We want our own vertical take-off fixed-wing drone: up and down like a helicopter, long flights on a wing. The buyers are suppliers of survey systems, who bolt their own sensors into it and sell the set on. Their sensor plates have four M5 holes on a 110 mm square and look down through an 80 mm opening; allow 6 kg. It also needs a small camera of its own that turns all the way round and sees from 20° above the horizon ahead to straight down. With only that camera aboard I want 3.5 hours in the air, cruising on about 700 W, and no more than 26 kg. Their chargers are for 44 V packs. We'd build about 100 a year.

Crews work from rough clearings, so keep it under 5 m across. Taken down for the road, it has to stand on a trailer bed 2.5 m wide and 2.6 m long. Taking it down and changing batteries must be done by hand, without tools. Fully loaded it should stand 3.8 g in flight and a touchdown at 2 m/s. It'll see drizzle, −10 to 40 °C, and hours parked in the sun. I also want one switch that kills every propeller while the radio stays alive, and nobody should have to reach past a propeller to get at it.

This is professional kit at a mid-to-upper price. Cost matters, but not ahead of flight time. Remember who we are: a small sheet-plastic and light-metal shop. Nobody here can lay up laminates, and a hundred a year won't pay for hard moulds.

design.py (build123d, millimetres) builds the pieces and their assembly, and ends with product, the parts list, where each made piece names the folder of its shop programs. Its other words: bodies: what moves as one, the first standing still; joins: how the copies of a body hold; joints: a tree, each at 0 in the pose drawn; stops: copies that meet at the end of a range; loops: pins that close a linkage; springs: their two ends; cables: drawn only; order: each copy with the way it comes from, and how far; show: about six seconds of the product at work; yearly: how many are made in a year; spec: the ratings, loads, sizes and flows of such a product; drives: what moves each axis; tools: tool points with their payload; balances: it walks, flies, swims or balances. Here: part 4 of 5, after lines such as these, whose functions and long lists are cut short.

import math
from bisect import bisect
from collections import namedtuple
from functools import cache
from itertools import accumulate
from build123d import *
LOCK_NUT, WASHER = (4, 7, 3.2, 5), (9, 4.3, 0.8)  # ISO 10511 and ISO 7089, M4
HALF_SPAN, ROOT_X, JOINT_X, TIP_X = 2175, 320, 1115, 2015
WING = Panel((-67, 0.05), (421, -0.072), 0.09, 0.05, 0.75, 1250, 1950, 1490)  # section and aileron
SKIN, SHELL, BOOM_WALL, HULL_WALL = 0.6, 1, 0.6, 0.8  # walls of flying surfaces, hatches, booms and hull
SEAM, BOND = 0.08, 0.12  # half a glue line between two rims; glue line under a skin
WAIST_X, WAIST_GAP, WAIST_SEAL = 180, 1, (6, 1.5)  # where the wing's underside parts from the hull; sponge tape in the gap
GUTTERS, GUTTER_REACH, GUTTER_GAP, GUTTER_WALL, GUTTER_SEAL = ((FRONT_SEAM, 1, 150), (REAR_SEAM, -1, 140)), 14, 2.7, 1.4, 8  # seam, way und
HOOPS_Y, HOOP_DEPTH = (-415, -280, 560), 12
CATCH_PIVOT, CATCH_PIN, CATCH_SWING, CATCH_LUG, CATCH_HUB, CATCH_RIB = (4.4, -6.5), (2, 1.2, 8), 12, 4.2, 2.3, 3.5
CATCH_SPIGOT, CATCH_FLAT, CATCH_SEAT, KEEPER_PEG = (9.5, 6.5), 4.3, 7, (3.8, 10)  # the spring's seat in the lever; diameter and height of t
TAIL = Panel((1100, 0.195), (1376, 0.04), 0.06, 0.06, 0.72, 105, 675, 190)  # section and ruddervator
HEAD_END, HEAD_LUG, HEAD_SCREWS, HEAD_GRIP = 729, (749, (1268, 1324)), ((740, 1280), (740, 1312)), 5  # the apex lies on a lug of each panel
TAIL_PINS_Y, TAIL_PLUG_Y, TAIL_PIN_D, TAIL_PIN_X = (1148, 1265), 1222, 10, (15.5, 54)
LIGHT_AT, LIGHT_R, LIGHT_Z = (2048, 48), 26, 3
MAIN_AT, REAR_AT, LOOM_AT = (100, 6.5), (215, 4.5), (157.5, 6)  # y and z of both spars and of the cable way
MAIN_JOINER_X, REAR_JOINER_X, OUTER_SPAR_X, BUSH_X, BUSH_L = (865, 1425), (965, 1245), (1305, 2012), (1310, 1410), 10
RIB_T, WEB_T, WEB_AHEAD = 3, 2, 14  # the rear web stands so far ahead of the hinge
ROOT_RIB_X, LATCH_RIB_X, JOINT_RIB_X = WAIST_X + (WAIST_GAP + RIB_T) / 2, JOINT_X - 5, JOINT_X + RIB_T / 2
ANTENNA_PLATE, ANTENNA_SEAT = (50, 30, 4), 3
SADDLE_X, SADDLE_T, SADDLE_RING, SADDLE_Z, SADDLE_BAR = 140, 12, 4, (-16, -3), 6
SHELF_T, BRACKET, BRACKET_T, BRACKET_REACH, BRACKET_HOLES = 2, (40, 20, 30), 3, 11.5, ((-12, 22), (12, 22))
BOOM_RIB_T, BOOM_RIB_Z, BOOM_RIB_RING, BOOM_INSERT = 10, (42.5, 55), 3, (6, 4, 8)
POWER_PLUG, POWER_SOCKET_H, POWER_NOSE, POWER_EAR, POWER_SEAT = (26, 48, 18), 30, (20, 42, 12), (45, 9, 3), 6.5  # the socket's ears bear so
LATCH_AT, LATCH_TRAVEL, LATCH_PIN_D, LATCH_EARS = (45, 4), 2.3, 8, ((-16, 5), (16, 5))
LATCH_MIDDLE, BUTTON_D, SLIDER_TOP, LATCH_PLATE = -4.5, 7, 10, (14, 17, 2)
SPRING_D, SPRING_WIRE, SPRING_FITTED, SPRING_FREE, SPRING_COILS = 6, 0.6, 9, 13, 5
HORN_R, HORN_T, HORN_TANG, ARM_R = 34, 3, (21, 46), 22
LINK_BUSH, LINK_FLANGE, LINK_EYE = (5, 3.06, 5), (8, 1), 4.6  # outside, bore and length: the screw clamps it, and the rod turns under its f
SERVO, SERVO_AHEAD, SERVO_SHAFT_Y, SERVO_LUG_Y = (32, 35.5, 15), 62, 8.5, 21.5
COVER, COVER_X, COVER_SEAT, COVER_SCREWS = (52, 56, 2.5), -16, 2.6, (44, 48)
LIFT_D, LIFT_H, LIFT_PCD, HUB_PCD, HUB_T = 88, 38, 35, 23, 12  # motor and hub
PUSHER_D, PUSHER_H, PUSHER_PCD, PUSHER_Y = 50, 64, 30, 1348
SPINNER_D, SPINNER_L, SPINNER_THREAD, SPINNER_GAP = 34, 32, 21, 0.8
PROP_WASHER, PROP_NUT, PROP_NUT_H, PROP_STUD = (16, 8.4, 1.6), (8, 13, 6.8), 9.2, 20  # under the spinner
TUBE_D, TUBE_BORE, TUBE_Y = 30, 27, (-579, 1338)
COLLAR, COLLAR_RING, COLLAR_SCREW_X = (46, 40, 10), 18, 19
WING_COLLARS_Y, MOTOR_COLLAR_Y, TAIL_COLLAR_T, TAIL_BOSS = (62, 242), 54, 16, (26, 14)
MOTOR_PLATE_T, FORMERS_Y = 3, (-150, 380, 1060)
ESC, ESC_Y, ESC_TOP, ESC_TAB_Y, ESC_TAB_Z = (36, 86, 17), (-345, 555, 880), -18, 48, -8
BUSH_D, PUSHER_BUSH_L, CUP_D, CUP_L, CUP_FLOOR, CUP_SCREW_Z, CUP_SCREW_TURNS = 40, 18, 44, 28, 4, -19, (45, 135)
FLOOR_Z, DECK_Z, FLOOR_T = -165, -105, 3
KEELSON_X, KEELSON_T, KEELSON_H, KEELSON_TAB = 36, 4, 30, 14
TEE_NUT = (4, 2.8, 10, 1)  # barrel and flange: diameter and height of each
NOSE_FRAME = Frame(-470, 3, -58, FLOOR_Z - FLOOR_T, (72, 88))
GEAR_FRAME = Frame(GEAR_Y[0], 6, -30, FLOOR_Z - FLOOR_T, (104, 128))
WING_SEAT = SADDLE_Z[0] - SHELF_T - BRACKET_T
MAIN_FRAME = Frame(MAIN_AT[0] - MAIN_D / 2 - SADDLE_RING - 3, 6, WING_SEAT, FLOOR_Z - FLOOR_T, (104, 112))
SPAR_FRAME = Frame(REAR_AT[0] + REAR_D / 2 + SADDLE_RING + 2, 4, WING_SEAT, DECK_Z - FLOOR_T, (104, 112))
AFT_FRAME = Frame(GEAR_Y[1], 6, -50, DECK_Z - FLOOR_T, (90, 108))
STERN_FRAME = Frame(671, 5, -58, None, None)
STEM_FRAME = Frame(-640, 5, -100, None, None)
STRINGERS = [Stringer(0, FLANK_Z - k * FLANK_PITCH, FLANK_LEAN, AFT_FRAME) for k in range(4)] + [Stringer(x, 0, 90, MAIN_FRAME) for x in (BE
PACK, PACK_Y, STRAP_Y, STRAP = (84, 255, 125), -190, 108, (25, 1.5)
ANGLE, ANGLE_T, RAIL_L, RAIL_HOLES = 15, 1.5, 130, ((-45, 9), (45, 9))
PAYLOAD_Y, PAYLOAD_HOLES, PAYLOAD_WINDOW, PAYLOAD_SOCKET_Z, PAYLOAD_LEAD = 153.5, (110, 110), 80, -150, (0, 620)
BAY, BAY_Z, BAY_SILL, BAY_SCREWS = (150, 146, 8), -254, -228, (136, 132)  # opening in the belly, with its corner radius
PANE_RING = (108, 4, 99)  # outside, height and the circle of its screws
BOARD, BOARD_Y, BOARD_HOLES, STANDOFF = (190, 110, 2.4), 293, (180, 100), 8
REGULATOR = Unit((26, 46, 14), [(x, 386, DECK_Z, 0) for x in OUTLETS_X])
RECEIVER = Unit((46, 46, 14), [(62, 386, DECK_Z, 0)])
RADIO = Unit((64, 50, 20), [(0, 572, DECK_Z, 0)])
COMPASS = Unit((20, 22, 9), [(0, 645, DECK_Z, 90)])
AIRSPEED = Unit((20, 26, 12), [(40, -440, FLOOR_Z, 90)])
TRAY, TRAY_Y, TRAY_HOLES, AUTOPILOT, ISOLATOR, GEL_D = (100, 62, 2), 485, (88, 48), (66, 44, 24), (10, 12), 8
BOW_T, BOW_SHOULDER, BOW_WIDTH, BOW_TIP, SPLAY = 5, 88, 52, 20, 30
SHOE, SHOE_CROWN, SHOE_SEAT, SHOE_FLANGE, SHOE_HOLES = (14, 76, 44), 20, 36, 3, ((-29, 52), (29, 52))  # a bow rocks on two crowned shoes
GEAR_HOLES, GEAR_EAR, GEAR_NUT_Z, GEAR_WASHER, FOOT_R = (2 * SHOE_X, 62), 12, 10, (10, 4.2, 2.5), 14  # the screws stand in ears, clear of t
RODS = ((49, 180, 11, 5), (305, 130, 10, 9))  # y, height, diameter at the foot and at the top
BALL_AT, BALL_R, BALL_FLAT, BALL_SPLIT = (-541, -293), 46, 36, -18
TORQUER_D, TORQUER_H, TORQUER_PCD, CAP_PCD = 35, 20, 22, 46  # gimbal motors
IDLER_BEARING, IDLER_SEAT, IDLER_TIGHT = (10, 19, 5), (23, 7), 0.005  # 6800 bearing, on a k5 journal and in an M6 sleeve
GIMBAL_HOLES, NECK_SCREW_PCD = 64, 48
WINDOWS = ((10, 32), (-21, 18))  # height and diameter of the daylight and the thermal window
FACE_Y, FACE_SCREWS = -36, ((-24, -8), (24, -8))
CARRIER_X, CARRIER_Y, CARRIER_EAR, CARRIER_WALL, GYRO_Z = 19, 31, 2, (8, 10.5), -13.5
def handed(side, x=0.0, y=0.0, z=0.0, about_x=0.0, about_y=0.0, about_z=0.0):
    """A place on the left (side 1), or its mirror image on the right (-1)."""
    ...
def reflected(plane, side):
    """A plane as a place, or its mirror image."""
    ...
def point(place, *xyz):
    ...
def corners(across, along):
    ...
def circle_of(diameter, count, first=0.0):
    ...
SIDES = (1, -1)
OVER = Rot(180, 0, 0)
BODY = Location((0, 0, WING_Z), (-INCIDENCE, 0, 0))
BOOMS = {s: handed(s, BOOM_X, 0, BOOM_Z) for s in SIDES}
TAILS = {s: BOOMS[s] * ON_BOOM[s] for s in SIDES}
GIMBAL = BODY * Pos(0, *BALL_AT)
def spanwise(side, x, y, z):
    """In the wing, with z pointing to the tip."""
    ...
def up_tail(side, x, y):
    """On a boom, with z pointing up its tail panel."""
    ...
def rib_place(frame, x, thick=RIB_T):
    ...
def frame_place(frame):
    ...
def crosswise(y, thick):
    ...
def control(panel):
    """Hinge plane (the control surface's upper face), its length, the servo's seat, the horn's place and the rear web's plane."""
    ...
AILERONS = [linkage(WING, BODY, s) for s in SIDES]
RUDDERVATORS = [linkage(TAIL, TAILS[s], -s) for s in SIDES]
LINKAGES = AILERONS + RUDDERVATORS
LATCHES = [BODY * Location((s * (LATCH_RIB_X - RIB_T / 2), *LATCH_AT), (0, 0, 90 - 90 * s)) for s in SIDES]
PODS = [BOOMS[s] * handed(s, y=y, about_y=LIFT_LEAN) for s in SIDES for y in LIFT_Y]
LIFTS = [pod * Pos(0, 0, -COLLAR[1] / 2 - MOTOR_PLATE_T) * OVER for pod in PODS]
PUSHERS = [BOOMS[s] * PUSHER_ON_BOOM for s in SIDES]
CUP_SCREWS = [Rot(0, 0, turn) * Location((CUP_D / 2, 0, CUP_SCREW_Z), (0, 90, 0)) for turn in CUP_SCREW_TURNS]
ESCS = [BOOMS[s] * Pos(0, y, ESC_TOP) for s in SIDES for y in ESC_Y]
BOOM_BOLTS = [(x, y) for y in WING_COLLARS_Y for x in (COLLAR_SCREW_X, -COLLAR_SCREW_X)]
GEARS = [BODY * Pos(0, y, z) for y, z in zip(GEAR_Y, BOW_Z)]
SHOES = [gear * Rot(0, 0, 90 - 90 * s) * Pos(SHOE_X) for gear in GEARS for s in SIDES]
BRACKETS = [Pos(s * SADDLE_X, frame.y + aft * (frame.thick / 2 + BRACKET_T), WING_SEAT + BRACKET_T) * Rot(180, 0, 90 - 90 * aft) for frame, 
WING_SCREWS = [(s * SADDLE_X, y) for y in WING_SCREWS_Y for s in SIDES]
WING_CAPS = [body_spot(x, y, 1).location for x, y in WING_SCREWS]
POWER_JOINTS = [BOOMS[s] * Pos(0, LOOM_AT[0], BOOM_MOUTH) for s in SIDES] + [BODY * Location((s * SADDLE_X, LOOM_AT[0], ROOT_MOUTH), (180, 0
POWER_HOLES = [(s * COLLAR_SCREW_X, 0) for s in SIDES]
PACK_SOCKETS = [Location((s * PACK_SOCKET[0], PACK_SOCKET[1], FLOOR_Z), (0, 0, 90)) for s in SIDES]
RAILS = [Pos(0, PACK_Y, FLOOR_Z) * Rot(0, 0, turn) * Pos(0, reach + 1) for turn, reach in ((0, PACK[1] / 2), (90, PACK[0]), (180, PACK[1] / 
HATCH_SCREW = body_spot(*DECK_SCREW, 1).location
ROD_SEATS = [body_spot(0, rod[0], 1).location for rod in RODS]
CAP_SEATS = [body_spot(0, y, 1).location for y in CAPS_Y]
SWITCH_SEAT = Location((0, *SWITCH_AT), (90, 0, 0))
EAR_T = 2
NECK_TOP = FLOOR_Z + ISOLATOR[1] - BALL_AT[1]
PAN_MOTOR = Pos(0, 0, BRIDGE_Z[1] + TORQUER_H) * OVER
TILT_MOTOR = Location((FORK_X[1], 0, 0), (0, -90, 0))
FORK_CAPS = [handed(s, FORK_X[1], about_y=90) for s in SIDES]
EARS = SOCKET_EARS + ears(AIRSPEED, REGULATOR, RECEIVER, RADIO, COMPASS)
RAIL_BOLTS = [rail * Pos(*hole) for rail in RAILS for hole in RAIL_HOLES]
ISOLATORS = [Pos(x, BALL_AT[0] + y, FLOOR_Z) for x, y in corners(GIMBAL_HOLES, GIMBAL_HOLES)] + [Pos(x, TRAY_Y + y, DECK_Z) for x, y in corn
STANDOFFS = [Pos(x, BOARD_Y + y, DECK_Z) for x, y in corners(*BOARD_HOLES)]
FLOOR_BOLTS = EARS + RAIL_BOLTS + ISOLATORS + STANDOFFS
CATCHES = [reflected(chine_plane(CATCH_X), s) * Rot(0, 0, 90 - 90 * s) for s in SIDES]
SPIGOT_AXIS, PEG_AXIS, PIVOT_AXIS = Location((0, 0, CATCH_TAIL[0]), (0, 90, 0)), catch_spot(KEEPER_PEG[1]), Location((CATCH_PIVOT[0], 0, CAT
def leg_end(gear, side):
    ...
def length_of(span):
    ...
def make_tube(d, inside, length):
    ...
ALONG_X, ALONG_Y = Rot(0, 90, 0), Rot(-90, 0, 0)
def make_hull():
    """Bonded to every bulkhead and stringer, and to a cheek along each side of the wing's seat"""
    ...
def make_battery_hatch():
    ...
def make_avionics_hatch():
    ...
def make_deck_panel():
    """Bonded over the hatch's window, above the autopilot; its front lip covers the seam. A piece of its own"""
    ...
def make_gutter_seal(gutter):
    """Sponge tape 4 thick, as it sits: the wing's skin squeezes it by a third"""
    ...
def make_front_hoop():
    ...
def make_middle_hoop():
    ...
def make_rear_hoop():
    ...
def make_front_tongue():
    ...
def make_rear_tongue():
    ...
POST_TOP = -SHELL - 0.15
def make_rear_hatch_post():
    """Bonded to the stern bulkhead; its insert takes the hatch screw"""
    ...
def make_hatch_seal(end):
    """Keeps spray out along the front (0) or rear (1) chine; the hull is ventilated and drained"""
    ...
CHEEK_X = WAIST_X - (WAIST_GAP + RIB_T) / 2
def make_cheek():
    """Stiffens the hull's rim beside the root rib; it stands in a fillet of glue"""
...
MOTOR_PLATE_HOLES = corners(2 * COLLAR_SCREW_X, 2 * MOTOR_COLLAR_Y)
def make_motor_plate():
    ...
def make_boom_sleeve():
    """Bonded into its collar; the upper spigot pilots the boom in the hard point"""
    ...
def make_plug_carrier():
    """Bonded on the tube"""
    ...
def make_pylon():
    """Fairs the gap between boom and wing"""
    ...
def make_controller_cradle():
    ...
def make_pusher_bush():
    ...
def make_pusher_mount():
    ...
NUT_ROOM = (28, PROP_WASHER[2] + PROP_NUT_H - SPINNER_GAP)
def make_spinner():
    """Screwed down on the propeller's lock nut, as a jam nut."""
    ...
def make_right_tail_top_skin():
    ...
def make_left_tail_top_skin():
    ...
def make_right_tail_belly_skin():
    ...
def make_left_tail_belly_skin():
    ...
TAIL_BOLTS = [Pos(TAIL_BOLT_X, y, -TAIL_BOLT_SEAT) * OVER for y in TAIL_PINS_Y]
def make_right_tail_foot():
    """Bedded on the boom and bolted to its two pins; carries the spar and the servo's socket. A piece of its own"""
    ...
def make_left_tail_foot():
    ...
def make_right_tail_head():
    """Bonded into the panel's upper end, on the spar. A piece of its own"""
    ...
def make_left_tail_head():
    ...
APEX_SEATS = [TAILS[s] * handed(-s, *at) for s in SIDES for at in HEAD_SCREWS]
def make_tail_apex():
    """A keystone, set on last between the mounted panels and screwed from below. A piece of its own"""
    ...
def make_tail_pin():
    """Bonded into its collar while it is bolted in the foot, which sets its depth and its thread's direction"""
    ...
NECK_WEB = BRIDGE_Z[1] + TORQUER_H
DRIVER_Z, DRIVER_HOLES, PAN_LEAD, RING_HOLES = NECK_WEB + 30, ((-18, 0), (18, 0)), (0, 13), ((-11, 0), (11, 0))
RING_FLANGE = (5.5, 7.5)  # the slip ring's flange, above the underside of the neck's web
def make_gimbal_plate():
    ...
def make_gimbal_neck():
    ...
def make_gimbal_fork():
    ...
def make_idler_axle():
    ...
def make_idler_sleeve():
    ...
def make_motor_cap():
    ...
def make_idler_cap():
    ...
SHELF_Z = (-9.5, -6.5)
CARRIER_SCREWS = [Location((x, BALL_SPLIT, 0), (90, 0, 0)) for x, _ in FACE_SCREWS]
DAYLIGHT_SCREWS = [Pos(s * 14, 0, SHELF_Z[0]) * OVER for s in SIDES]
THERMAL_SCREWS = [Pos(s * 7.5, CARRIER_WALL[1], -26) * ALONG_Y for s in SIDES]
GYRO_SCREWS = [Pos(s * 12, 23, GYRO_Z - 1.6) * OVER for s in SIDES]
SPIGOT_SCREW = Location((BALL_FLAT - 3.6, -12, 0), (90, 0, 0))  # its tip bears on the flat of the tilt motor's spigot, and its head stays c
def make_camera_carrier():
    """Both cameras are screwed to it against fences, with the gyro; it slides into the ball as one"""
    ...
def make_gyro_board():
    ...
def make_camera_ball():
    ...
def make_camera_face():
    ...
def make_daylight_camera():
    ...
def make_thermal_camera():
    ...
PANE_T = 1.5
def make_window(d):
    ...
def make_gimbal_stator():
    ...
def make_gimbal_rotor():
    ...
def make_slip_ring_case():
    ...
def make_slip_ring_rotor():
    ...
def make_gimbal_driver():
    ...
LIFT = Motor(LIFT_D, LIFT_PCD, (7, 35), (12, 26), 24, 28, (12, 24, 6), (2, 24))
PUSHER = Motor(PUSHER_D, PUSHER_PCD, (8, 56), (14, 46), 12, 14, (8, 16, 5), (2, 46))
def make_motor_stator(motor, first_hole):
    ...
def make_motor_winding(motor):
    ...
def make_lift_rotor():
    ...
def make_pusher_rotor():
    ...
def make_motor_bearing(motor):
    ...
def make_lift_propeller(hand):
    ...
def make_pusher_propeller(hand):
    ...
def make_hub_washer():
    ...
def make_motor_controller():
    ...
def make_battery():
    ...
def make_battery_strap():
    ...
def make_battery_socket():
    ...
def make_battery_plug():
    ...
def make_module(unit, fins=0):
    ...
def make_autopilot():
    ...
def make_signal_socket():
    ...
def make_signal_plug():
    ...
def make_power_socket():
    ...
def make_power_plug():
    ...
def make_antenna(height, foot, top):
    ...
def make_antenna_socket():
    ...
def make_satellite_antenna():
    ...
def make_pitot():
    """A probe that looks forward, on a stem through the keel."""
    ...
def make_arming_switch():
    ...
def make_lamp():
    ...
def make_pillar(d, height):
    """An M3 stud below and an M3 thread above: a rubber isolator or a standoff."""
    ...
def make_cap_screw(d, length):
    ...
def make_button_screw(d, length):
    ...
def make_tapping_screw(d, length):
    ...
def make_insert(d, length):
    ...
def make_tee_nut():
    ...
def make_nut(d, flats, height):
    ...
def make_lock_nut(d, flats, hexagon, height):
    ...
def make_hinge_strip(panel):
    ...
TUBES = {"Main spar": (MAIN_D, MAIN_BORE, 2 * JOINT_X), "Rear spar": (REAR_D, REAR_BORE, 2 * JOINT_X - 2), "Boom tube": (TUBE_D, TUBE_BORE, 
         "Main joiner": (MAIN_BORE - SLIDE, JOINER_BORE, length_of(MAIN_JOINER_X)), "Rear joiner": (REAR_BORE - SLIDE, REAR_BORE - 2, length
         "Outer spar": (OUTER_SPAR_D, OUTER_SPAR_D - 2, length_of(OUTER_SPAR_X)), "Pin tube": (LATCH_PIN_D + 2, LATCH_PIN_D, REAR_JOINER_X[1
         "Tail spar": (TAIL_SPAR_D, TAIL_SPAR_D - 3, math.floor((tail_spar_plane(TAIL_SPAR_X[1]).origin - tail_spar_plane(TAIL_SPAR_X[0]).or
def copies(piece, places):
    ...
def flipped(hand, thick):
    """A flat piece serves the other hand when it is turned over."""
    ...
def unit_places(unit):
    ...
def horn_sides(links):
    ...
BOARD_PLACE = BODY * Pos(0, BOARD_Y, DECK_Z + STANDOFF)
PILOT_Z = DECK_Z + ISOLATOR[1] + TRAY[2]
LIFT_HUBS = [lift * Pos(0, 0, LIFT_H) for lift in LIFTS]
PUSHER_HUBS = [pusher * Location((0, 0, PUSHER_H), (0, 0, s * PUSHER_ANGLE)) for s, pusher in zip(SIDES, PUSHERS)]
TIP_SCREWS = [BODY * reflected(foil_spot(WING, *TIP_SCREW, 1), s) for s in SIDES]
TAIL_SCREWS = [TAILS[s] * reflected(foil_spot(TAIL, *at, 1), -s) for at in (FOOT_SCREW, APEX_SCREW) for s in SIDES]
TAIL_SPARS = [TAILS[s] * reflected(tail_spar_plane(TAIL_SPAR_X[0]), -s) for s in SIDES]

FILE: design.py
# Each frame bolt's seat, and the length that it grips.
FRAME_BOLTS = ([(shoe * Pos(SHOE_FLANGE - SHOE[0] / 2, *hole) * ALONG_X, SHOE_FLANGE + KEELSON_T) for shoe in SHOES for hole in SHOE_HOLES]
               + [(BODY * bracket * Pos(x, 0, z) * ALONG_Y * OVER, BRACKET_T + frame.thick) for bracket, frame in zip(BRACKETS, (MAIN_FRAME, MAIN_FRAME, SPAR_FRAME, SPAR_FRAME)) for x, z in BRACKET_HOLES])
GEAR_BOLTS = [shoe * Pos(0, end * GEAR_HOLES[1] / 2) for shoe in SHOES for end in SIDES]
BAY_PLACE = BODY * Pos(0, PAYLOAD_Y, BAY_Z)
PAYLOAD_SOCKET = BODY * Location((0, SPAR_FRAME.y - SPAR_FRAME.thick / 2, PAYLOAD_SOCKET_Z), (90, 0, 0))
SOCKET_SCREWS = [place * Pos(*hole, POWER_SEAT - POWER_EAR[2]) * OVER for place in POWER_JOINTS for hole in POWER_HOLES]
PLUG_SCREWS = [place * Pos(*hole, POWER_EAR[2] - POWER_PLUG[2]) for place in POWER_JOINTS for hole in POWER_HOLES]
CATCH_SPRINGS = [BODY * catch * SPIGOT_AXIS * Pos(0, 0, CATCH_SEAT - SPRING_FITTED) for catch in CATCHES]
SIGNAL_PLUGS = [spanwise(s, JOINT_X - 0.2, *LOOM_AT) for s in SIDES] + [BOOMS[s] * up_tail(s, 33, TAIL_PLUG_Y) * OVER for s in SIDES]
LINK_PIVOTS = [end * handed(k.hand, about_y=90) for k in LINKAGES for end in (k.arm_end, k.horn_end)]
IDLER = GIMBAL * Pos(-BALL_FLAT) * ALONG_X
TORQUER_SCREWS = [PAN_MOTOR * Pos(0, 0, -3) * OVER, PAN_MOTOR * Pos(0, 0, TORQUER_H + 3), TILT_MOTOR * Pos(0, 0, -3) * OVER]

if __name__ == "__main__":
    assembly = Compound(children=[
        BODY * make_hull(),  # Hull-1
        *copies(make_cheek(), [rib_place(BODY, s * CHEEK_X) for s in SIDES]),  # Cheek
        *copies(make_cheek_seal(), [rib_place(BODY, s * (CHEEK_X + (RIB_T + WAIST_SEAL[1]) / 2), WAIST_SEAL[1]) for s in SIDES]),  # Cheek seal
        BODY * make_battery_hatch(),  # Battery hatch-1
        BODY * make_avionics_hatch(),  # Avionics hatch-1
        BODY * make_deck_panel(),  # Deck panel-1
        BODY * make_front_tongue(),  # Front tongue-1
        BODY * make_rear_tongue(),  # Rear tongue-1
        BODY * make_gutter_seal(GUTTERS[0]),  # Front gutter seal-1
        BODY * make_gutter_seal(GUTTERS[1]),  # Rear gutter seal-1
        BODY * crosswise(HOOPS_Y[0], RIB_T) * make_front_hoop(),  # Front hoop-1
        BODY * crosswise(HOOPS_Y[1], RIB_T) * make_middle_hoop(),  # Middle hoop-1
        BODY * crosswise(HOOPS_Y[2], RIB_T) * make_rear_hoop(),  # Rear hoop-1
        BODY * make_left_hatch_post(),  # Left hatch post-1
        BODY * make_right_hatch_post(),  # Right hatch post-1
        BODY * make_rear_hatch_post(),  # Rear hatch post-1
        BODY * make_hatch_seal(0),  # Front seal-1
        BODY * make_hatch_seal(1),  # Rear seal-1
        BODY * HATCH_SCREW * Pos(0, 0, POST_TOP) * make_insert(4, 6),  # Hatch insert-1
        BODY * HATCH_SCREW * make_button_screw(4, 8),  # Hatch screw-1
        *copies(make_catch_base(), [BODY * p for p in CATCHES]),  # Catch base
        *copies(make_catch_lever(), [BODY * p for p in CATCHES]),  # Catch lever
        *copies(make_catch_keeper(), [BODY * p for p in CATCHES]),  # Catch keeper
        *copies(make_tube(*CATCH_PIN), [BODY * p * PIVOT_AXIS * Pos(0, 0, -CATCH_PIN[2] / 2) for p in CATCHES]),  # Catch pin
        BODY * make_chin_frame(),  # Chin frame-1
        *copies(make_keelson(), [rib_place(BODY, s * KEELSON_X, KEELSON_T) for s in SIDES]),  # Keelson
        *copies(make_aft_keelson(), [rib_place(BODY, s * KEELSON_X, KEELSON_T) for s in SIDES]),  # Aft keelson
        frame_place(NOSE_FRAME) * make_nose_bulkhead(),  # Nose bulkhead-1
        frame_place(GEAR_FRAME) * make_gear_bulkhead(),  # Gear bulkhead-1
        frame_place(MAIN_FRAME) * make_main_bulkhead(),  # Main bulkhead-1
        frame_place(SPAR_FRAME) * make_spar_bulkhead(),  # Spar bulkhead-1
        frame_place(AFT_FRAME) * make_aft_bulkhead(),  # Aft bulkhead-1
        frame_place(STERN_FRAME) * make_stern_bulkhead(),  # Stern bulkhead-1
        *copies(make_top_stringer(), [BODY * stringer_place(STRINGERS[0], s) for s in SIDES]),  # Top stringer
        *copies(make_upper_stringer(), [BODY * stringer_place(STRINGERS[1], s) for s in SIDES]),  # Upper stringer
        *copies(make_lower_stringer(), [BODY * stringer_place(STRINGERS[2], s) for s in SIDES]),  # Lower stringer
        *copies(make_bilge_stringer(), [BODY * stringer_place(STRINGERS[3], s) for s in SIDES]),  # Bilge stringer
        *copies(make_belly_stringer(), [BODY * stringer_place(STRINGERS[4], s) for s in SIDES]),  # Belly stringer
        BODY * stringer_place(STRINGERS[5]) * make_keel_stringer(),  # Keel stringer-1
        BODY * Pos(0, 0, FLOOR_Z - FLOOR_T) * make_main_floor(),  # Main floor-1
        BODY * Pos(0, 0, DECK_Z - FLOOR_T) * make_avionics_deck(),  # Avionics deck-1
        BAY_PLACE * make_bay_frame(),  # Bay frame-1
        *copies(make_insert(5, 8), [BAY_PLACE * Pos(*hole) * OVER for hole in corners(*BAY_SCREWS)]),  # Bay insert
        BAY_PLACE * Pos(0, 0, -TRAY[2]) * make_payload_tray(),  # Payload tray-1
        BAY_PLACE * Pos(0, 0, -TRAY[2] - PANE_T) * make_window(PAYLOAD_WINDOW + 10),  # Payload window-1
        BAY_PLACE * Pos(0, 0, -TRAY[2] - PANE_RING[1]) * make_pane_ring(),  # Pane ring-1
        *copies(make_cap_screw(2, 6), [BAY_PLACE * Pos(*hole, -TRAY[2] - PANE_RING[1]) * OVER for hole in circle_of(PANE_RING[2], 4)]),  # Pane screw
        *copies(make_button_screw(5, 10), [BAY_PLACE * Pos(*hole, -TRAY[2]) * OVER for hole in corners(*BAY_SCREWS)]),  # Tray screw
        *copies(make_battery_rail(), [BODY * p for p in RAILS]),  # Battery rail
        *copies(make_battery(), [BODY * Pos(s * PACK[0] / 2, PACK_Y, FLOOR_Z) for s in SIDES]),  # Battery
        *copies(make_battery_strap(), [BODY * Pos(0, PACK_Y + s * STRAP_Y, FLOOR_Z) for s in SIDES]),  # Battery strap
        *copies(make_battery_socket(), [BODY * p for p in PACK_SOCKETS]),  # Battery socket
        *copies(make_battery_plug(), [BODY * p for p in PACK_SOCKETS]),  # Battery plug
        BOARD_PLACE * make_power_board(),  # Power board-1
        *copies(make_module(AIRSPEED), unit_places(AIRSPEED)),  # Airspeed sensor
        *copies(make_module(REGULATOR, 6), unit_places(REGULATOR)),  # Regulator
        *copies(make_module(RECEIVER), unit_places(RECEIVER)),  # Satellite receiver
        *copies(make_module(RADIO, 15), unit_places(RADIO)),  # Radio
        *copies(make_module(COMPASS), unit_places(COMPASS)),  # Compass
        BODY * Pos(0, TRAY_Y, PILOT_Z - TRAY[2]) * make_autopilot_tray(),  # Autopilot tray-1
        BODY * Pos(0, TRAY_Y, PILOT_Z) * make_autopilot(),  # Autopilot-1
        *copies(make_pillar(*ISOLATOR), [BODY * p for p in ISOLATORS[:4]]),  # Isolator
        *copies(make_pillar(GEL_D, ISOLATOR[1]), [BODY * p for p in ISOLATORS[4:]]),  # Gel mount
        *copies(make_pillar(5.5, STANDOFF), [BODY * p for p in STANDOFFS]),  # Standoff
        *copies(make_button_screw(3, 6), [BODY * p * Pos(0, 0, z) for z, some in ((EAR_T, EARS), (ANGLE_T, RAIL_BOLTS)) for p in some]),  # Floor screw
        *copies(make_tee_nut(), [BODY * p * Pos(0, 0, -FLOOR_T) for p in FLOOR_BOLTS]),  # Floor nut
        *copies(make_button_screw(3, 6), [BODY * p * Pos(0, 0, z) for z, some in ((ISOLATOR[1] + TRAY[2], ISOLATORS), (STANDOFF + BOARD[2], STANDOFFS)) for p in some]),  # Pillar screw
        frame_place(STEM_FRAME) * make_stem_frame(),  # Stem frame-1
        BODY * SWITCH_SEAT * make_switch_stem(),  # Switch stem-1
        BODY * SWITCH_SEAT * make_arming_switch(),  # Arming switch-1
        *copies(make_nut(12, 14, 2.5), [BODY * p * Pos(0, 0, -SKIN - SEAM) * OVER for p in CAP_SEATS]),  # Panel nut
        BODY * make_pitot(),  # Pitot-1
        *copies(make_gear_shoe(), SHOES),  # Gear shoe
        *copies(make_button_screw(4, 16), [p for p, _ in FRAME_BOLTS]),  # Frame bolt
        *copies(make_tube(*WASHER), [p * Pos(0, 0, -grip) * OVER for p, grip in FRAME_BOLTS]),  # Frame washer
        *copies(make_lock_nut(*LOCK_NUT), [p * Pos(0, 0, -grip - WASHER[2]) * OVER for p, grip in FRAME_BOLTS]),  # Frame nut
        *copies(make_lock_nut(*LOCK_NUT), [p * Location((0, 0, GEAR_NUT_Z), (0, 0, 90)) for p in GEAR_BOLTS]),  # Gear nut
        GEARS[0] * make_front_bow(),  # Front bow-1
        GEARS[1] * make_rear_bow(),  # Rear bow-1
        *copies(make_tube(*GEAR_WASHER), [p * Pos(0, 0, -BOW_T) * OVER for p in GEAR_BOLTS]),  # Gear washer
        *copies(make_cap_screw(4, 25), [p * Pos(0, 0, -BOW_T - GEAR_WASHER[2]) * OVER for p in GEAR_BOLTS]),  # Gear screw
        *copies(make_rubber_foot(), [GEARS[k] * leg_end(k, s) for k in (0, 1) for s in SIDES]),  # Rubber foot

        BODY * make_centre_top_skin(),  # Centre top skin-1
        BODY * make_left_centre_belly_skin(),  # Left centre belly skin-1
        BODY * make_right_centre_belly_skin(),  # Right centre belly skin-1
        BODY * make_back_core(),  # Back core-1
        BODY * make_left_centre_top_core(),  # Left centre top core-1
        BODY * make_right_centre_top_core(),  # Right centre top core-1
        BODY * make_left_centre_belly_core(),  # Left centre belly core-1
        BODY * make_right_centre_belly_core(),  # Right centre belly core-1
        BODY * make_left_centre_nose_tape(),  # Left centre nose tape-1
        BODY * make_right_centre_nose_tape(),  # Right centre nose tape-1
        spanwise(1, -JOINT_X, *MAIN_AT) * make_tube(*TUBES["Main spar"]),  # Main spar-1
        spanwise(1, 1 - JOINT_X, *REAR_AT) * make_tube(*TUBES["Rear spar"]),  # Rear spar-1
        *copies(make_saddle(), [rib_place(BODY, s * SADDLE_X, SADDLE_T) for s in SIDES]),  # Saddle
        *copies(make_wing_bracket(), [BODY * p for p in BRACKETS]),  # Wing bracket
        *copies(make_wing_bush(), [BODY * Pos(*at, WING_SEAT) for at in WING_SCREWS]),  # Wing bush

        *copies(make_socket_shelf(), [BODY * Pos(s * SADDLE_X, 0, SADDLE_Z[0] - SHELF_T) for s in SIDES]),  # Socket shelf
        *copies(make_cap_screw(6, 20), [BODY * Pos(*at, SADDLE_Z[1]) for at in WING_SCREWS]),  # Wing screw
        *copies(make_wing_cap(), [BODY * p for p in WING_CAPS]),  # Wing cap
        *copies(make_root_rib(), [rib_place(BODY, s * ROOT_RIB_X) for s in SIDES]),  # Root rib
        *copies(make_latch_rib(), [rib_place(BODY, s * LATCH_RIB_X) for s in SIDES]),  # Latch rib
        *copies(make_hard_point(), [rib_place(BOOMS[s], k * COLLAR_SCREW_X, BOOM_RIB_T) for s in SIDES for k in SIDES]),  # Hard point
        *copies(make_tube(*BOOM_INSERT), [BOOMS[s] * Pos(*at, BOOM_RIB_Z[1] - BOOM_INSERT[2]) for s in SIDES for at in BOOM_BOLTS]),  # Boom insert
        *copies(make_power_socket(), POWER_JOINTS),  # Power socket
        *copies(make_power_plug(), POWER_JOINTS),  # Power plug
        *copies(make_button_screw(3, 8), SOCKET_SCREWS[:4] + PLUG_SCREWS[4:]),  # Connector screw
        *copies(make_tapping_screw(2.9, 9.5), PLUG_SCREWS[:4] + SOCKET_SCREWS[4:]),  # Shelf screw
        *copies(make_antenna_plate(), [BODY * p * Pos(0, 0, -ANTENNA_SEAT - ANTENNA_PLATE[2]) for p in ROD_SEATS]),  # Antenna plate
        *copies(make_nut(6.35, 8, 2), [BODY * p * Pos(0, 0, -ANTENNA_SEAT) for p in ROD_SEATS]),  # Antenna nut
        *copies(make_antenna_socket(), [BODY * p for p in ROD_SEATS]),  # Antenna socket
        BODY * ROD_SEATS[0] * Pos(0, 0, 0.02) * make_antenna(*RODS[0][1:]),  # Long antenna-1
        BODY * ROD_SEATS[1] * Pos(0, 0, 0.02) * make_antenna(*RODS[1][1:]),  # Short antenna-1
        *copies(make_satellite_antenna(), [BODY * p for p in CAP_SEATS]),  # Satellite antenna
        *copies(make_latch_housing(), LATCHES),  # Latch housing
        *copies(make_latch_slider(), LATCHES),  # Latch slider
        *copies(make_latch_plate(), [rib_place(p, -0.3 - LATCH_PLATE[2] / 2, LATCH_PLATE[2]) for p in LATCHES]),  # Latch plate
        *copies(make_latch_spring(), [p * Pos(LATCH_MIDDLE, 0, SLIDER_TOP) for p in LATCHES] + CATCH_SPRINGS),  # Latch spring
        *copies(make_latch_pin(), [p * ALONG_X for p in LATCHES]),  # Latch pin
        *copies(make_tapping_screw(2.9, 13), [p * Pos(RIB_T, *ear) * ALONG_X for p in LATCHES for ear in LATCH_EARS]),  # Latch screw
        *copies(make_signal_socket(), SIGNAL_PLUGS + [PAYLOAD_SOCKET]),  # Signal socket
        *copies(make_signal_plug(), SIGNAL_PLUGS),  # Signal plug

        BODY * make_left_outer_top_skin(),  # Left outer top skin-1
        BODY * make_right_outer_top_skin(),  # Right outer top skin-1
        BODY * make_left_outer_belly_skin(),  # Left outer belly skin-1
        BODY * make_right_outer_belly_skin(),  # Right outer belly skin-1
        *copies(make_tube(*TUBES["Main joiner"]), [spanwise(s, MAIN_JOINER_X[0], *MAIN_AT) for s in SIDES]),  # Main joiner
        *copies(make_tube(*TUBES["Rear joiner"]), [spanwise(s, REAR_JOINER_X[0], *REAR_AT) for s in SIDES]),  # Rear joiner
        *copies(make_tube(*TUBES["Outer spar"]), [spanwise(s, OUTER_SPAR_X[0], *MAIN_AT) for s in SIDES]),  # Outer spar
        *copies(make_tube(*TUBES["Pin tube"]), [spanwise(s, JOINT_X, *LATCH_AT) for s in SIDES]),  # Pin tube
        *copies(make_spar_bush(), [spanwise(s, x, *MAIN_AT) for s in SIDES for x in BUSH_X]),  # Spar bush
        *copies(make_joint_rib(), [rib_place(BODY, s * JOINT_RIB_X) for s in SIDES]),  # Joint rib
        BODY * make_left_outer_top_core(),  # Left outer top core-1
        BODY * make_right_outer_top_core(),  # Right outer top core-1
        BODY * make_left_outer_belly_core(),  # Left outer belly core-1
        BODY * make_right_outer_belly_core(),  # Right outer belly core-1
        BODY * make_left_outer_nose_tape(),  # Left outer nose tape-1
        BODY * make_right_outer_nose_tape(),  # Right outer nose tape-1
        *copies(make_wing_web(), [k.frame * reflected(control(WING).web, k.hand) * flipped(k.hand, WEB_T) for k in AILERONS]),  # Wing web
        BODY * make_left_wing_tip(),  # Left wing tip-1
        BODY * make_right_wing_tip(),  # Right wing tip-1
        BODY * Pos(LIGHT_AT[0]) * make_red_lens(),  # Red lens-1
        BODY * Pos(-LIGHT_AT[0]) * make_green_lens(),  # Green lens-1
        *copies(make_lamp(), [BODY * reflected(Plane(LAMP), s) for s in SIDES]),  # Navigation lamp
        *copies(make_tapping_screw(2.9, 9.5), TIP_SCREWS),  # Tip screw

        AILERONS[0].hinge * make_left_aileron(),  # Left aileron-1
        AILERONS[1].hinge * make_right_aileron(),  # Right aileron-1
        RUDDERVATORS[0].hinge * make_left_ruddervator(),  # Left ruddervator-1
        RUDDERVATORS[1].hinge * make_right_ruddervator(),  # Right ruddervator-1
        *copies(make_aileron_skin(), [k.hinge * Pos(0, 0, -SKIN) * flipped(k.hand, SKIN) for k in AILERONS]),  # Aileron skin
        *copies(make_ruddervator_skin(), [k.hinge * Pos(0, 0, -SKIN) * flipped(k.hand, SKIN) for k in RUDDERVATORS]),  # Ruddervator skin
        *copies(make_hinge_strip(WING), [k.hinge * handed(k.hand, control(WING).length / 2) for k in AILERONS]),  # Aileron hinge
        *copies(make_hinge_strip(TAIL), [k.hinge * handed(k.hand, control(TAIL).length / 2) for k in RUDDERVATORS]),  # Ruddervator hinge
        BODY * make_left_wing_servo_frame(),  # Left wing servo frame-1
        BODY * make_right_wing_servo_frame(),  # Right wing servo frame-1
        TAILS[1] * make_left_tail_servo_frame(),  # Left tail servo frame-1
        TAILS[-1] * make_right_tail_servo_frame(),  # Right tail servo frame-1
        *copies(make_horn(), [rib_place(k.horn, -k.hand * HORN_T / 2, HORN_T) for k in LINKAGES]),  # Horn
        *copies(make_aileron_rib(), horn_sides(AILERONS)),  # Aileron rib
        *copies(make_ruddervator_rib(), horn_sides(RUDDERVATORS)),  # Ruddervator rib
        *copies(make_servo_cover(), [k.cover for k in LINKAGES]),  # Servo cover
        *copies(make_servo(), [k.shaft * flipped(k.hand, 0) for k in LINKAGES]),  # Servo
        *copies(make_servo_arm(), [k.shaft * Rot(0, 0, 90 - 90 * k.hand) for k in LINKAGES]),  # Servo arm
        *copies(make_pushrod(AILERONS[0]), [k.rod for k in AILERONS]),  # Aileron rod
        *copies(make_pushrod(RUDDERVATORS[0]), [k.rod for k in RUDDERVATORS]),  # Ruddervator rod
        *copies(make_link_bush(), LINK_PIVOTS),  # Link bush
        *copies(make_button_screw(3, 10), [p * Pos(0, 0, LINK_BUSH[2] + LINK_FLANGE[1]) for p in LINK_PIVOTS]),  # Link screw
        *copies(make_tapping_screw(2.2, 6.5), [k.cover * Pos(SERVO_LUG_X[1], s * SERVO_LUG_Y, COVER_SEAT + SERVO[2] / 2) * ALONG_X for k in LINKAGES for s in SIDES]),  # Servo screw
        *copies(make_tapping_screw(2.2, 9.5), [k.cover * Pos(*hole, COVER_SEAT - COVER[2]) * OVER for k in LINKAGES for hole in COVER_HOLES]),  # Cover screw

        BOOMS[1] * make_left_boom_top(),  # Left boom top-1
        BOOMS[-1] * make_right_boom_top(),  # Right boom top-1
        BOOMS[1] * make_left_boom_keel(),  # Left boom keel-1
        BOOMS[-1] * make_right_boom_keel(),  # Right boom keel-1
        *copies(make_left_seam_strip(), [BOOMS[s] for s in SIDES]),  # Left seam strip
        *copies(make_right_seam_strip(), [BOOMS[s] for s in SIDES]),  # Right seam strip
        *copies(make_tube(*TUBES["Boom tube"]), [BOOMS[s] * Pos(0, TUBE_Y[0]) * ALONG_Y for s in SIDES]),  # Boom tube
        *copies(make_front_former(), [BOOMS[s] * crosswise(FORMERS_Y[0], RIB_T) for s in SIDES]),  # Front former
        *copies(make_middle_former(), [BOOMS[s] * crosswise(FORMERS_Y[1], RIB_T) for s in SIDES]),  # Middle former
        *copies(make_rear_former(), [BOOMS[s] * crosswise(FORMERS_Y[2], RIB_T) for s in SIDES]),  # Rear former
        *copies(make_wing_collar(), [BOOMS[s] * crosswise(y, COLLAR[2]) for s in SIDES for y in WING_COLLARS_Y]),  # Wing collar
        *copies(make_motor_collar(), [pod * crosswise(s * -MOTOR_COLLAR_Y, COLLAR[2]) for pod in PODS for s in SIDES]),  # Motor collar
        *copies(make_tail_collar(), [TAILS[s] * crosswise(y, TAIL_COLLAR_T) * Rot(0, 0, 90 + 90 * s) for s in SIDES for y in TAIL_PINS_Y]),  # Tail collar
        *copies(make_boom_sleeve(), [BOOMS[s] * Pos(*at, COLLAR[1] / 2) for s in SIDES for at in BOOM_BOLTS]),  # Boom sleeve
        *copies(make_cap_screw(4, 80), [BOOMS[s] * Pos(*at, -COLLAR[1] / 2) * OVER for s in SIDES for at in BOOM_BOLTS]),  # Boom screw
        *copies(make_pylon(), [BOOMS[s] for s in SIDES]),  # Pylon
        *copies(make_plug_carrier(), [BOOMS[s] * Pos(0, LOOM_AT[0]) for s in SIDES]),  # Plug carrier
        *copies(make_controller_cradle(), ESCS),  # Controller cradle
        *copies(make_motor_controller(), ESCS),  # Motor controller
        *copies(make_tapping_screw(2.9, 9.5), [p * Pos(0, s * ESC_TAB_Y, ESC_TAB_Z - 2) * OVER for p in ESCS for s in SIDES]),  # Controller screw
        *copies(make_motor_plate(), [p * Pos(0, 0, -MOTOR_PLATE_T) for p in LIFTS]),  # Motor plate
        *copies(make_button_screw(4, 10), [p * Pos(*hole) for p in LIFTS for hole in MOTOR_PLATE_HOLES]),  # Plate screw
        *copies(make_button_screw(4, 8), [p * Pos(*hole, -MOTOR_PLATE_T) * OVER for p in LIFTS for hole in circle_of(LIFT_PCD, 4, 45)]),  # Lift motor screw
        *copies(make_motor_stator(LIFT, 45), LIFTS),  # Lift stator
        *copies(make_motor_winding(LIFT), LIFTS),  # Lift winding
        *copies(make_motor_bearing(LIFT), [p * Pos(0, 0, z) for p in LIFTS for z in LIFT.seats]),  # Lift bearing
        *copies(make_lift_rotor(), LIFTS),  # Lift rotor
        *copies(make_lift_propeller(-1), [LIFT_HUBS[0], LIFT_HUBS[3]]),  # Clockwise propeller
        *copies(make_lift_propeller(1), [LIFT_HUBS[1], LIFT_HUBS[2]]),  # Anticlockwise propeller
        *copies(make_hub_washer(), [p * Pos(0, 0, HUB_T) for p in LIFT_HUBS]),  # Hub washer
        *copies(make_cap_screw(3, 20), [p * Pos(*hole, HUB_T + TRAY[2]) for p in LIFT_HUBS for hole in circle_of(HUB_PCD, 4, 45)]),  # Hub screw
        *copies(make_pusher_bush(), PUSHERS),  # Pusher bush
        *copies(make_pusher_mount(), PUSHERS),  # Pusher mount
        *copies(make_button_screw(4, 6), [p * screw for p in PUSHERS for screw in CUP_SCREWS]),  # Mount screw
        *copies(make_button_screw(4, 10), [p * Pos(*hole, -CUP_FLOOR) * OVER for p in PUSHERS for hole in circle_of(PUSHER_PCD, 4)]),  # Pusher motor screw
        *copies(make_motor_stator(PUSHER, 0), PUSHERS),  # Pusher stator
        *copies(make_motor_winding(PUSHER), PUSHERS),  # Pusher winding
        *copies(make_motor_bearing(PUSHER), [p * Pos(0, 0, z) for p in PUSHERS for z in PUSHER.seats]),  # Pusher bearing
        *copies(make_pusher_rotor(), PUSHERS),  # Pusher rotor
        PUSHER_HUBS[0] * make_pusher_propeller(1),  # Left pusher propeller-1
        PUSHER_HUBS[1] * make_pusher_propeller(-1),  # Right pusher propeller-1
        *copies(make_tube(*PROP_WASHER), [p * Pos(0, 0, HUB_T) for p in PUSHER_HUBS]),  # Propeller washer
        *copies(make_lock_nut(*PROP_NUT, PROP_NUT_H), [p * Pos(0, 0, HUB_T + PROP_WASHER[2]) for p in PUSHER_HUBS]),  # Propeller nut
        *copies(make_spinner(), [p * Pos(0, 0, HUB_T + SPINNER_GAP) for p in PUSHER_HUBS]),  # Spinner

        TAILS[1] * make_left_tail_top_skin(),  # Left tail top skin-1
        TAILS[-1] * make_right_tail_top_skin(),  # Right tail top skin-1
        TAILS[1] * make_left_tail_belly_skin(),  # Left tail belly skin-1
        TAILS[-1] * make_right_tail_belly_skin(),  # Right tail belly skin-1
        TAILS[1] * make_left_tail_foot(),  # Left tail foot-1
        TAILS[-1] * make_right_tail_foot(),  # Right tail foot-1
        TAILS[1] * make_left_tail_head(),  # Left tail head-1
        TAILS[-1] * make_right_tail_head(),  # Right tail head-1
        Location() * make_tail_apex(),  # Tail apex-1
        *copies(make_insert(4, 6), [p * OVER for p in APEX_SEATS]),  # Apex insert
        *copies(make_button_screw(4, 10), [p * Pos(0, 0, -HEAD_GRIP) * OVER for p in APEX_SEATS]),  # Apex screw
        *copies(make_tube(*TUBES["Tail spar"]), TAIL_SPARS),  # Tail spar
        *copies(make_left_tail_core(), [TAILS[s] * flipped(s, 0) for s in SIDES]),  # Left tail core
        *copies(make_right_tail_core(), [TAILS[s] * flipped(-s, 0) for s in SIDES]),  # Right tail core
        *copies(make_tail_nose_tape(), [TAILS[s] * flipped(-s, 0) for s in SIDES]),  # Tail nose tape
        *copies(make_tail_web(), [k.frame * reflected(control(TAIL).web, k.hand) * flipped(k.hand, WEB_T) for k in RUDDERVATORS]),  # Tail web
        *copies(make_tail_pin(), [BOOMS[s] * up_tail(s, TAIL_PIN_X[0], y) for s in SIDES for y in TAIL_PINS_Y]),  # Tail pin
        *copies(make_button_screw(4, 12), [TAILS[s] * reflected(Plane(bolt), -s) for s in SIDES for bolt in TAIL_BOLTS]),  # Tail bolt
        *copies(make_tapping_screw(2.9, 6.5), TAIL_SCREWS),  # Tail screw

        GIMBAL * Pos(0, 0, NECK_TOP) * make_gimbal_plate(),  # Gimbal plate-1
        GIMBAL * make_gimbal_neck(),  # Gimbal neck-1
        GIMBAL * Pos(0, 0, DRIVER_Z) * make_gimbal_driver(),  # Gimbal driver-1
        GIMBAL * Pos(0, 0, NECK_WEB) * make_slip_ring_case(),  # Slip ring case-1
        GIMBAL * Pos(0, 0, NECK_WEB) * make_slip_ring_rotor(),  # Slip ring rotor-1
        GIMBAL * Pos(0, 0, NECK_WEB - 15) * make_tube(7.2, 4.8, 8),  # Ring sleeve-1
        *copies(make_tapping_screw(2.2, 6.5), [GIMBAL * Pos(*hole, NECK_WEB + RING_FLANGE[1]) for hole in RING_HOLES]),  # Ring screw
        *copies(make_gimbal_stator(), [GIMBAL * PAN_MOTOR, GIMBAL * TILT_MOTOR]),  # Gimbal stator
        *copies(make_gimbal_rotor(), [GIMBAL * PAN_MOTOR, GIMBAL * TILT_MOTOR]),  # Gimbal rotor
        GIMBAL * make_gimbal_fork(),  # Gimbal fork-1
        GIMBAL * FORK_CAPS[0] * make_motor_cap(),  # Motor cap-1
        GIMBAL * FORK_CAPS[1] * make_idler_cap(),  # Idler cap-1
        IDLER * Pos(0, 0, IDLER_BEARING[2]) * OVER * make_idler_axle(),  # Idler axle-1
        IDLER * make_idler_sleeve(),  # Idler sleeve-1
        IDLER * make_tube(12.9, 10, 5),  # Idler inner ring-1
        IDLER * make_tube(19, 13, 5),  # Idler outer ring-1
        GIMBAL * make_camera_ball(),  # Camera ball-1
        GIMBAL * make_camera_face(),  # Camera face-1
        GIMBAL * make_daylight_camera(),  # Daylight camera-1
        GIMBAL * make_thermal_camera(),  # Thermal camera-1
        GIMBAL * make_camera_carrier(),  # Camera carrier-1
        GIMBAL * make_gyro_board(),  # Gyro board-1
        *copies(make_cap_screw(2, 6), [GIMBAL * p for p in DAYLIGHT_SCREWS + THERMAL_SCREWS]),  # Camera screw
        *copies(make_tapping_screw(2.2, 6.5), [GIMBAL * p for p in GYRO_SCREWS + CARRIER_SCREWS]),  # Carrier screw
        GIMBAL * SPIGOT_SCREW * make_tapping_screw(2.2, 6.5),  # Spigot screw-1
        GIMBAL * Pos(0, FACE_Y + 2.5, WINDOWS[0][0]) * ALONG_Y * make_window(WINDOWS[0][1]),  # Daylight window-1
        *copies(make_button_screw(2.5, 8), [GIMBAL * p * Pos(*hole) for p in TORQUER_SCREWS for hole in circle_of(TORQUER_PCD, 4, 45)]),  # Gimbal motor screw
        *copies(make_tapping_screw(2.9, 9.5), [GIMBAL * Pos(*hole, NECK_TOP + TRAY[2]) for hole in circle_of(NECK_SCREW_PCD, 4, 45)]),  # Neck screw
        *copies(make_tapping_screw(2.2, 6.5), [GIMBAL * cap * Pos(*hole, 1.5) for cap in FORK_CAPS for hole in circle_of(CAP_PCD, 4, 45)]),  # Cap screw
        *copies(make_tapping_screw(2.2, 6.5), [GIMBAL * Pos(*hole, DRIVER_Z + 1.6) for hole in DRIVER_HOLES]),  # Driver screw
        *copies(make_tapping_screw(2.2, 6.5), [GIMBAL * Location((x, BALL_SPLIT - 1.5, z), (90, 0, 0)) for x, z in FACE_SCREWS]),  # Face screw
    ])


# ================================================================ Product

HANDS = ("Left", "Right")
PAINT, DARK, BLACK, ALLOY = "#b9bcc2 paint", "#1c1d1f paint", "black plastic", "aluminium 6061-T6"


def both(*names):
    return [f"{hand} {name}" for name in names for hand in HANDS]


def made(material, finish, *names, **more):
    return {name: {"folder": name.lower().replace(" ", "_"), "material": material, "finish": finish, **more} for name in names}


def bought(what, grams, finish=BLACK, **more):
    return {"bought": what, "grams": grams, "finish": finish, **more}


def standard(what, *names):
    return {name: {"bought": what, "finish": "stainless steel"} for name in names}


def thread(d, pitch, start, end, male=False):
    return {"male": male, "d": d, "pitch": pitch, "from": list(start), "to": list(end)}


def tapped(d, pitch, z0, z1, at):
    return [thread(d, pitch, (x, y, z0), (x, y, z1)) for x, y in at]


def carbon_tube(d, inside, length):
    grams = round(math.pi / 4 * (d * d - inside * inside) * length * 1.55e-3)
    return bought(f"roll-wrapped carbon tube {d:g} x {inside:g} x {length:g}", grams, "#26282b plastic", material="carbon fibre")


def camera_threads(screws, grip):
    return [thread(2, 0.4, point(p, 0, 0, -grip), point(p, 0, 0, -7)) for p in screws]


def pillar_threads(height):
    return [thread(3, 0.5, (0, 0, 0), (0, 0, -6), True), thread(3, 0.5, (0, 0, height), (0, 0, height - 5.5))]


BULKHEADS = [f"{name} bulkhead" for name in ("Nose", "Gear", "Main", "Spar", "Aft", "Stern")]
STRINGER_NAMES = [f"{name} stringer" for name in ("Top", "Upper", "Lower", "Bilge", "Belly", "Keel")]
LIFT_MOTOR = "brushless outrunner motor 8014, 170 rpm/V, 44 V 3000 W, 50 A continuous, with parking sensor"
PUSHER_MOTOR = "brushless outrunner motor 4130, 190 rpm/V, 44 V 1500 W, 20 A continuous"
TORQUER = "hollow-shaft gimbal motor 2806 with absolute encoder, 12 V 10 W"
SERVO_UNIT = "sealed steel-gear servo 15 mm, 8 V, 2.5 N m"
SLIP_RING = "capsule slip ring 12.5 mm, 12 ways of 2 A"

PIECES = {
    **made("ABS", PAINT, "Hull", "Battery hatch", "Avionics hatch", "Centre top skin", "Aileron skin", "Ruddervator skin",
           *both("centre belly skin", "outer top skin", "outer belly skin", "boom top", "boom keel", "tail top skin", "tail belly skin", "aileron", "ruddervator")),
    **made("foam", "white foam", "Back core", *both("centre top core", "centre belly core", "outer top core", "outer belly core", "tail core")),
    **made("plywood", "plywood", *BULKHEADS[:-1], "Root rib", "Latch rib", "Joint rib", "Aileron rib", "Ruddervator rib", "Main floor", "Avionics deck", "Keelson", "Aft keelson", "Cheek",
           "Front hoop", "Middle hoop", "Rear hoop", "Antenna plate", "Wing web", "Tail web", "Front former", "Middle former", "Rear former"),
    **made("PA12", PAINT, *both("wing tip", "tail foot", "tail head"), "Tail apex", "Deck panel", "Pylon", "Servo cover", "Gear shoe", "Bay frame", "Pane ring"),
    **made("PA12", DARK, "Gimbal neck", "Gimbal fork", "Motor cap", "Idler cap", "Camera ball", "Camera face"),
    **made("PA12", "grey plastic", BULKHEADS[-1], "Chin frame", "Stem frame", "Front tongue", "Rear tongue", "Rear hatch post", *both("hatch post", "wing servo frame", "tail servo frame"),
           "Latch housing", "Latch slider", "Controller cradle", "Plug carrier", "Camera carrier"),
    **made("PA12", "white plastic", "Catch base", "Catch lever", "Catch keeper"),
    **made("PETG", "#7a5a5c plastic", "Red lens"),
    **made("PETG", "#34483c plastic", "Green lens"),
    **made("aluminium 7075-T6", DARK, "Front bow", "Rear bow"),
    **made("aluminium 6063-T6", "aluminium", "Battery rail", "Wing bracket"),
    **made(ALLOY, "aluminium", "Payload tray", "Socket shelf", "Autopilot tray", "Gimbal plate", "Motor plate", "Hub washer", "Wing collar", "Tail collar", "Boom sleeve", "Spar bush", "Pusher mount"),
    **made(ALLOY, "aluminium", "Saddle", "Hard point", "Motor collar", "Pusher bush", "Tail pin", "Horn"),
    **made(ALLOY, "aluminium", "Spinner", threads=[thread(8, 1.25, (0, 0, NUT_ROOM[1]), (0, 0, SPINNER_THREAD))]),
    **made(ALLOY, "aluminium", "Switch stem", threads=[thread(12, 0.75, (0, 0, 0), (0, 0, -21))]),
    **made("stainless steel 303", "stainless steel", "Latch pin", "Wing bush", "Idler axle", "Idler sleeve"),
    **made("stainless steel 304", "stainless steel", "Latch plate", "Latch spring"),
    **made("FR4", "green plastic", "Power board"),
    **made("plywood", "plywood", *STRINGER_NAMES),
    **{name: carbon_tube(*size) for name, size in TUBES.items()},
    "Lift stator": bought(LIFT_MOTOR, 270, "blackened steel", material="aluminium", threads=tapped(4, 0.7, 0, 6, circle_of(LIFT_PCD, 4, 45))),
    "Lift winding": bought(LIFT_MOTOR, 100, "copper"),
    "Lift bearing": bought(LIFT_MOTOR, 10, "steel"),
    "Lift rotor": bought(LIFT_MOTOR, 170, DARK, material="aluminium", threads=tapped(3, 0.5, LIFT_H, LIFT_H - 7, circle_of(HUB_PCD, 4, 45))),
    "Pusher stator": bought(PUSHER_MOTOR, 150, "blackened steel", material="aluminium", threads=tapped(4, 0.7, 0, 6, circle_of(PUSHER_PCD, 4))),
    "Pusher winding": bought(PUSHER_MOTOR, 60, "copper"),
    "Pusher bearing": bought(PUSHER_MOTOR, 4, "steel"),
    "Pusher rotor": bought(PUSHER_MOTOR, 120, DARK, material="steel", threads=[thread(8, 1.25, (0, 0, PUSHER_H + 6), (0, 0, PUSHER_H + HUB_T + PROP_STUD), True)]),
    "Clockwise propeller": bought("carbon propeller 26 x 8.5 CW", 68, "#55575a plastic", material="carbon fibre"),
    "Anticlockwise propeller": bought("carbon propeller 26 x 8.5 CCW", 68, "#55575a plastic", material="carbon fibre"),
    "Left pusher propeller": bought("carbon propeller 19 x 12 CCW", 45, "#3a3b3d plastic", material="carbon fibre"),
    "Right pusher propeller": bought("carbon propeller 19 x 12 CW", 45, "#3a3b3d plastic", material="carbon fibre"),
    "Motor controller": bought("speed controller 12S 80 A with heat sink and opto-coupled input", 110, DARK, material="aluminium"),
    "Servo": bought(SERVO_UNIT, 42, "#8c1d18 paint"),
    "Servo arm": bought(SERVO_UNIT, 3, "aluminium", material="aluminium", threads=[thread(3, 0.5, (0, 0, -ARM_R), (-HORN_T, 0, -ARM_R))]),
    "Aileron rod": bought("M3 pushrod with two eye ends, long", 7, "stainless steel"),
    "Ruddervator rod": bought("M3 pushrod with two eye ends, short", 7, "stainless steel"),
    "Catch pin": bought("spring pin ISO 8752 2 x 8", 0.13, "stainless steel", material="stainless steel"),

    "Link bush": bought("flanged bronze bush 3 x 5 x 6", 0.9, "bronze", material="sintered bronze"),
    "Aileron hinge": bought("aramid hinge tape 17 x 690", 4, "#b9bcc2 fabric", material="fabric"),
    "Ruddervator hinge": bought("aramid hinge tape 17 x 560", 3, "#b9bcc2 fabric", material="fabric"),
    **{name: bought("woven glass tape 30 x 0.1", 3, "white fabric", material="fabric") for name in both("centre nose tape")},
    **{name: bought("woven glass tape 25 x 0.1", 3, "white fabric", material="fabric") for name in both("outer nose tape")},
    "Tail nose tape": bought("woven glass tape 15 x 0.1", 1.2, "white fabric", material="fabric"),
    "Battery": bought("lithium-ion pack 12S 44 V 30 Ah with protection, fuse and thermistor", 5750, "#2b3a55 plastic"),
    "Battery strap": bought("hook-and-loop strap 25 x 700", 15, "black fabric", material="fabric"),
    "Battery socket": bought("anti-spark panel socket, two poles of 200 A", 26, "#d8a718 plastic"),
    "Battery plug": bought("anti-spark plug, two poles of 200 A", 26, "#d8a718 plastic"),
    "Power socket": bought("keyed blind-mate socket with side entry, six poles of 100 A and 16 signals", 38),
    "Power plug": bought("keyed blind-mate plug with side entry, floating 1 mm, six poles of 100 A and 16 signals", 34),
    "Signal socket": bought("blind-mate socket, 6 poles of 5 A", 4),
    "Signal plug": bought("blind-mate plug, 6 poles of 5 A", 4),
    "Autopilot": bought("autopilot with three inertial sensors and two barometers, 5 V 3 W", 75, "#d9661f plastic"),
    "Regulator": bought("step-down regulator module, 60 V in, 5 to 12 V 10 A out", 36, "aluminium"),
    "Satellite receiver": bought("dual-antenna RTK satellite receiver, 5 V 1 W", 45),
    "Radio": bought("data and video radio, 12 V 8 W", 110, "aluminium"),
    "Compass": bought("compass module, 5 V", 8),
    "Airspeed sensor": bought("differential pressure sensor, 5 V", 12),
    "Pitot": bought("pitot-static probe on a stem", 14, "#3a3b3d paint", material="aluminium"),
    "Satellite antenna": bought("satellite antenna in a 34 mm radome", 18, "white plastic", threads=[thread(12, 0.75, (0, 0, 0), (0, 0, -10), True)]),
    "Long antenna": bought("rod antenna 900 MHz, SMA", 22, threads=[thread(6.35, 0.706, (0, 0, 0), (0, 0, 9))]),
    "Short antenna": bought("rod antenna 1.4 GHz, SMA", 18, threads=[thread(6.35, 0.706, (0, 0, 0), (0, 0, 9))]),
    "Antenna socket": bought("SMA bulkhead socket, long thread", 5, "brass", threads=[thread(6.35, 0.706, (0, 0, -7), (0, 0, 7), True)]),
    "Antenna nut": bought("SMA panel nut 1/4-36", 0.5, "brass", threads=[thread(6.35, 0.706, (0, 0, 0), (0, 0, 2))]),
    "Floor nut": bought("pronged tee nut M3", 0.7, "zinc steel", threads=[thread(3, 0.5, (0, 0, TEE_NUT[1]), (0, 0, -TEE_NUT[3]))]),
    "Wing cap": bought("rubber blanking plug for a 12 hole", 0.6, "#b9bcc2 rubber", material="rubber"),
    "Boom insert": bought("steel thread insert, M4 in M6, 8 long", 0.8, "stainless steel", threads=[thread(d, pitch, (0, 0, 0), (0, 0, BOOM_INSERT[2]), d > 4) for d, pitch in ((4, 0.7), (6, 1))]),
    "Gear washer": bought("steel-backed rubber washer 10 x 4.2 x 2.5", 0.6, "black rubber", material="rubber"),
    **{name: bought("ABS strip 10 x 0.5, 1870 long", 10, "grey plastic", material="ABS", flexible=True) for name in both("seam strip")},
    "Arming switch": bought("sealed latching push switch 12 mm", 8, "#c0281e plastic", threads=[thread(12, 0.75, (0, 0, 0), (0, 0, -12), True)]),
    "Panel nut": bought("panel nut M12 x 0.75", 1, "stainless steel", threads=[thread(12, 0.75, (0, 0, 0), (0, 0, 2.5))]),
    "Navigation lamp": bought("navigation LED 8 mm with resistor, 8 V 0.3 W", 2, "clear"),
    "Isolator": bought("rubber isolator 10 x 12, M3 stud and thread", 3, "black rubber", threads=pillar_threads(ISOLATOR[1])),
    # On four of them the autopilot and its tray swing at 24 Hz, well under the rotors' 70 Hz.
    "Gel mount": bought("silicone gel mount 8 x 12, 0.6 N/mm, M3 stud and thread", 2, "#8fb4c8 rubber", threads=pillar_threads(ISOLATOR[1])),
    "Standoff": bought("spacer M3 x 8, stud and thread", 2, "brass", threads=pillar_threads(STANDOFF)),
    "Rubber foot": bought("rubber ferrule for 20 x 5 flat bar", 16, "black rubber", material="rubber"),
    "Front seal": bought("EPDM sponge P-strip 9 x 4, 1280 long", 12, "black foam", material="foam"),
    "Rear seal": bought("EPDM sponge P-strip 9 x 4, 770 long", 7, "black foam", material="foam"),
    "Front gutter seal": bought("EPDM sponge tape 8 x 4, 305 long", 1.5, "black foam", material="foam"),
    "Rear gutter seal": bought("EPDM sponge tape 8 x 4, 290 long", 1.4, "black foam", material="foam"),
    "Cheek seal": bought("EPDM sponge tape 6 x 1.5, 510 long", 0.7, "black foam", material="foam"),
    "Gimbal stator": bought(TORQUER, 36, "copper", material="aluminium", threads=tapped(2.5, 0.45, 0, 6, circle_of(TORQUER_PCD, 4, 45))),
    "Gimbal rotor": bought(TORQUER, 26, DARK, material="aluminium", threads=tapped(2.5, 0.45, TORQUER_H, 14.1, circle_of(TORQUER_PCD, 4, 45))),
    "Slip ring case": bought(SLIP_RING, 7),
    "Slip ring rotor": bought(SLIP_RING, 3, "brass"),
    "Ring sleeve": bought("silicone sleeve 5 x 7 x 8", 0.2, "black rubber", material="silicone"),
    "Gimbal driver": bought("two-axis gimbal controller for a remote gyro, 12 V", 12, "green plastic"),
    "Gyro board": bought("gyro module with step-down converter, 12 V in, 5 V 0.5 A out", 3, "green plastic"),
    "Daylight camera": bought("10x zoom camera block, 12 V 3 W", 140, threads=camera_threads(DAYLIGHT_SCREWS, length_of(SHELF_Z))),
    "Thermal camera": bought("thermal camera core 640 x 480 with sealed lens, 5 V 1 W", 45, threads=camera_threads(THERMAL_SCREWS, length_of(CARRIER_WALL))),
    "Daylight window": bought("coated glass window 32 x 1.5", 3, "clear", material="glass"),
    "Payload window": bought("coated glass window 90 x 1.5", 24, "clear", material="glass"),
    **standard("BEARING 6800", "Idler inner ring", "Idler outer ring"),
    "Hatch insert": {"bought": "INSERT M4x6"},
    "Apex insert": {"bought": "INSERT M4x6"},
    "Bay insert": {"bought": "INSERT M5x8"},
    # Machine screws and spinners are set with thread-lock; those of hatches, tray, wing, booms and tail have a nylon patch instead
    **standard("ISO7380 M2.5x8", "Gimbal motor screw"),
    **standard("ISO7380 M3x6", "Pillar screw", "Floor screw"),
    **standard("ISO7380 M3x8", "Connector screw"),
    **standard("ISO7380 M3x10", "Link screw"),
    **standard("ISO7380 M4x6", "Mount screw"),
    **standard("ISO7380 M4x8", "Hatch screw", "Lift motor screw"),
    **standard("ISO7380 M4x10", "Plate screw", "Pusher motor screw", "Apex screw"),
    **standard("ISO7380 M4x12", "Tail bolt"),
    **standard("ISO7380 M4x16", "Frame bolt"),
    **standard("ISO7380 M5x10", "Tray screw"),
    **standard("ISO4762 M2x6", "Camera screw", "Pane screw"),
    **standard("ISO4762 M3x20", "Hub screw"),
    **standard("ISO4762 M4x25", "Gear screw"),
    **standard("ISO4762 M4x80", "Boom screw"),
    **standard("ISO4762 M6x20", "Wing screw"),
    **standard("ISO7089 M4", "Frame washer"),
    **standard("ISO10511 M4", "Frame nut", "Gear nut"),
    **standard("ISO7089 M8", "Propeller washer"),
    **standard("ISO7040 M8", "Propeller nut"),
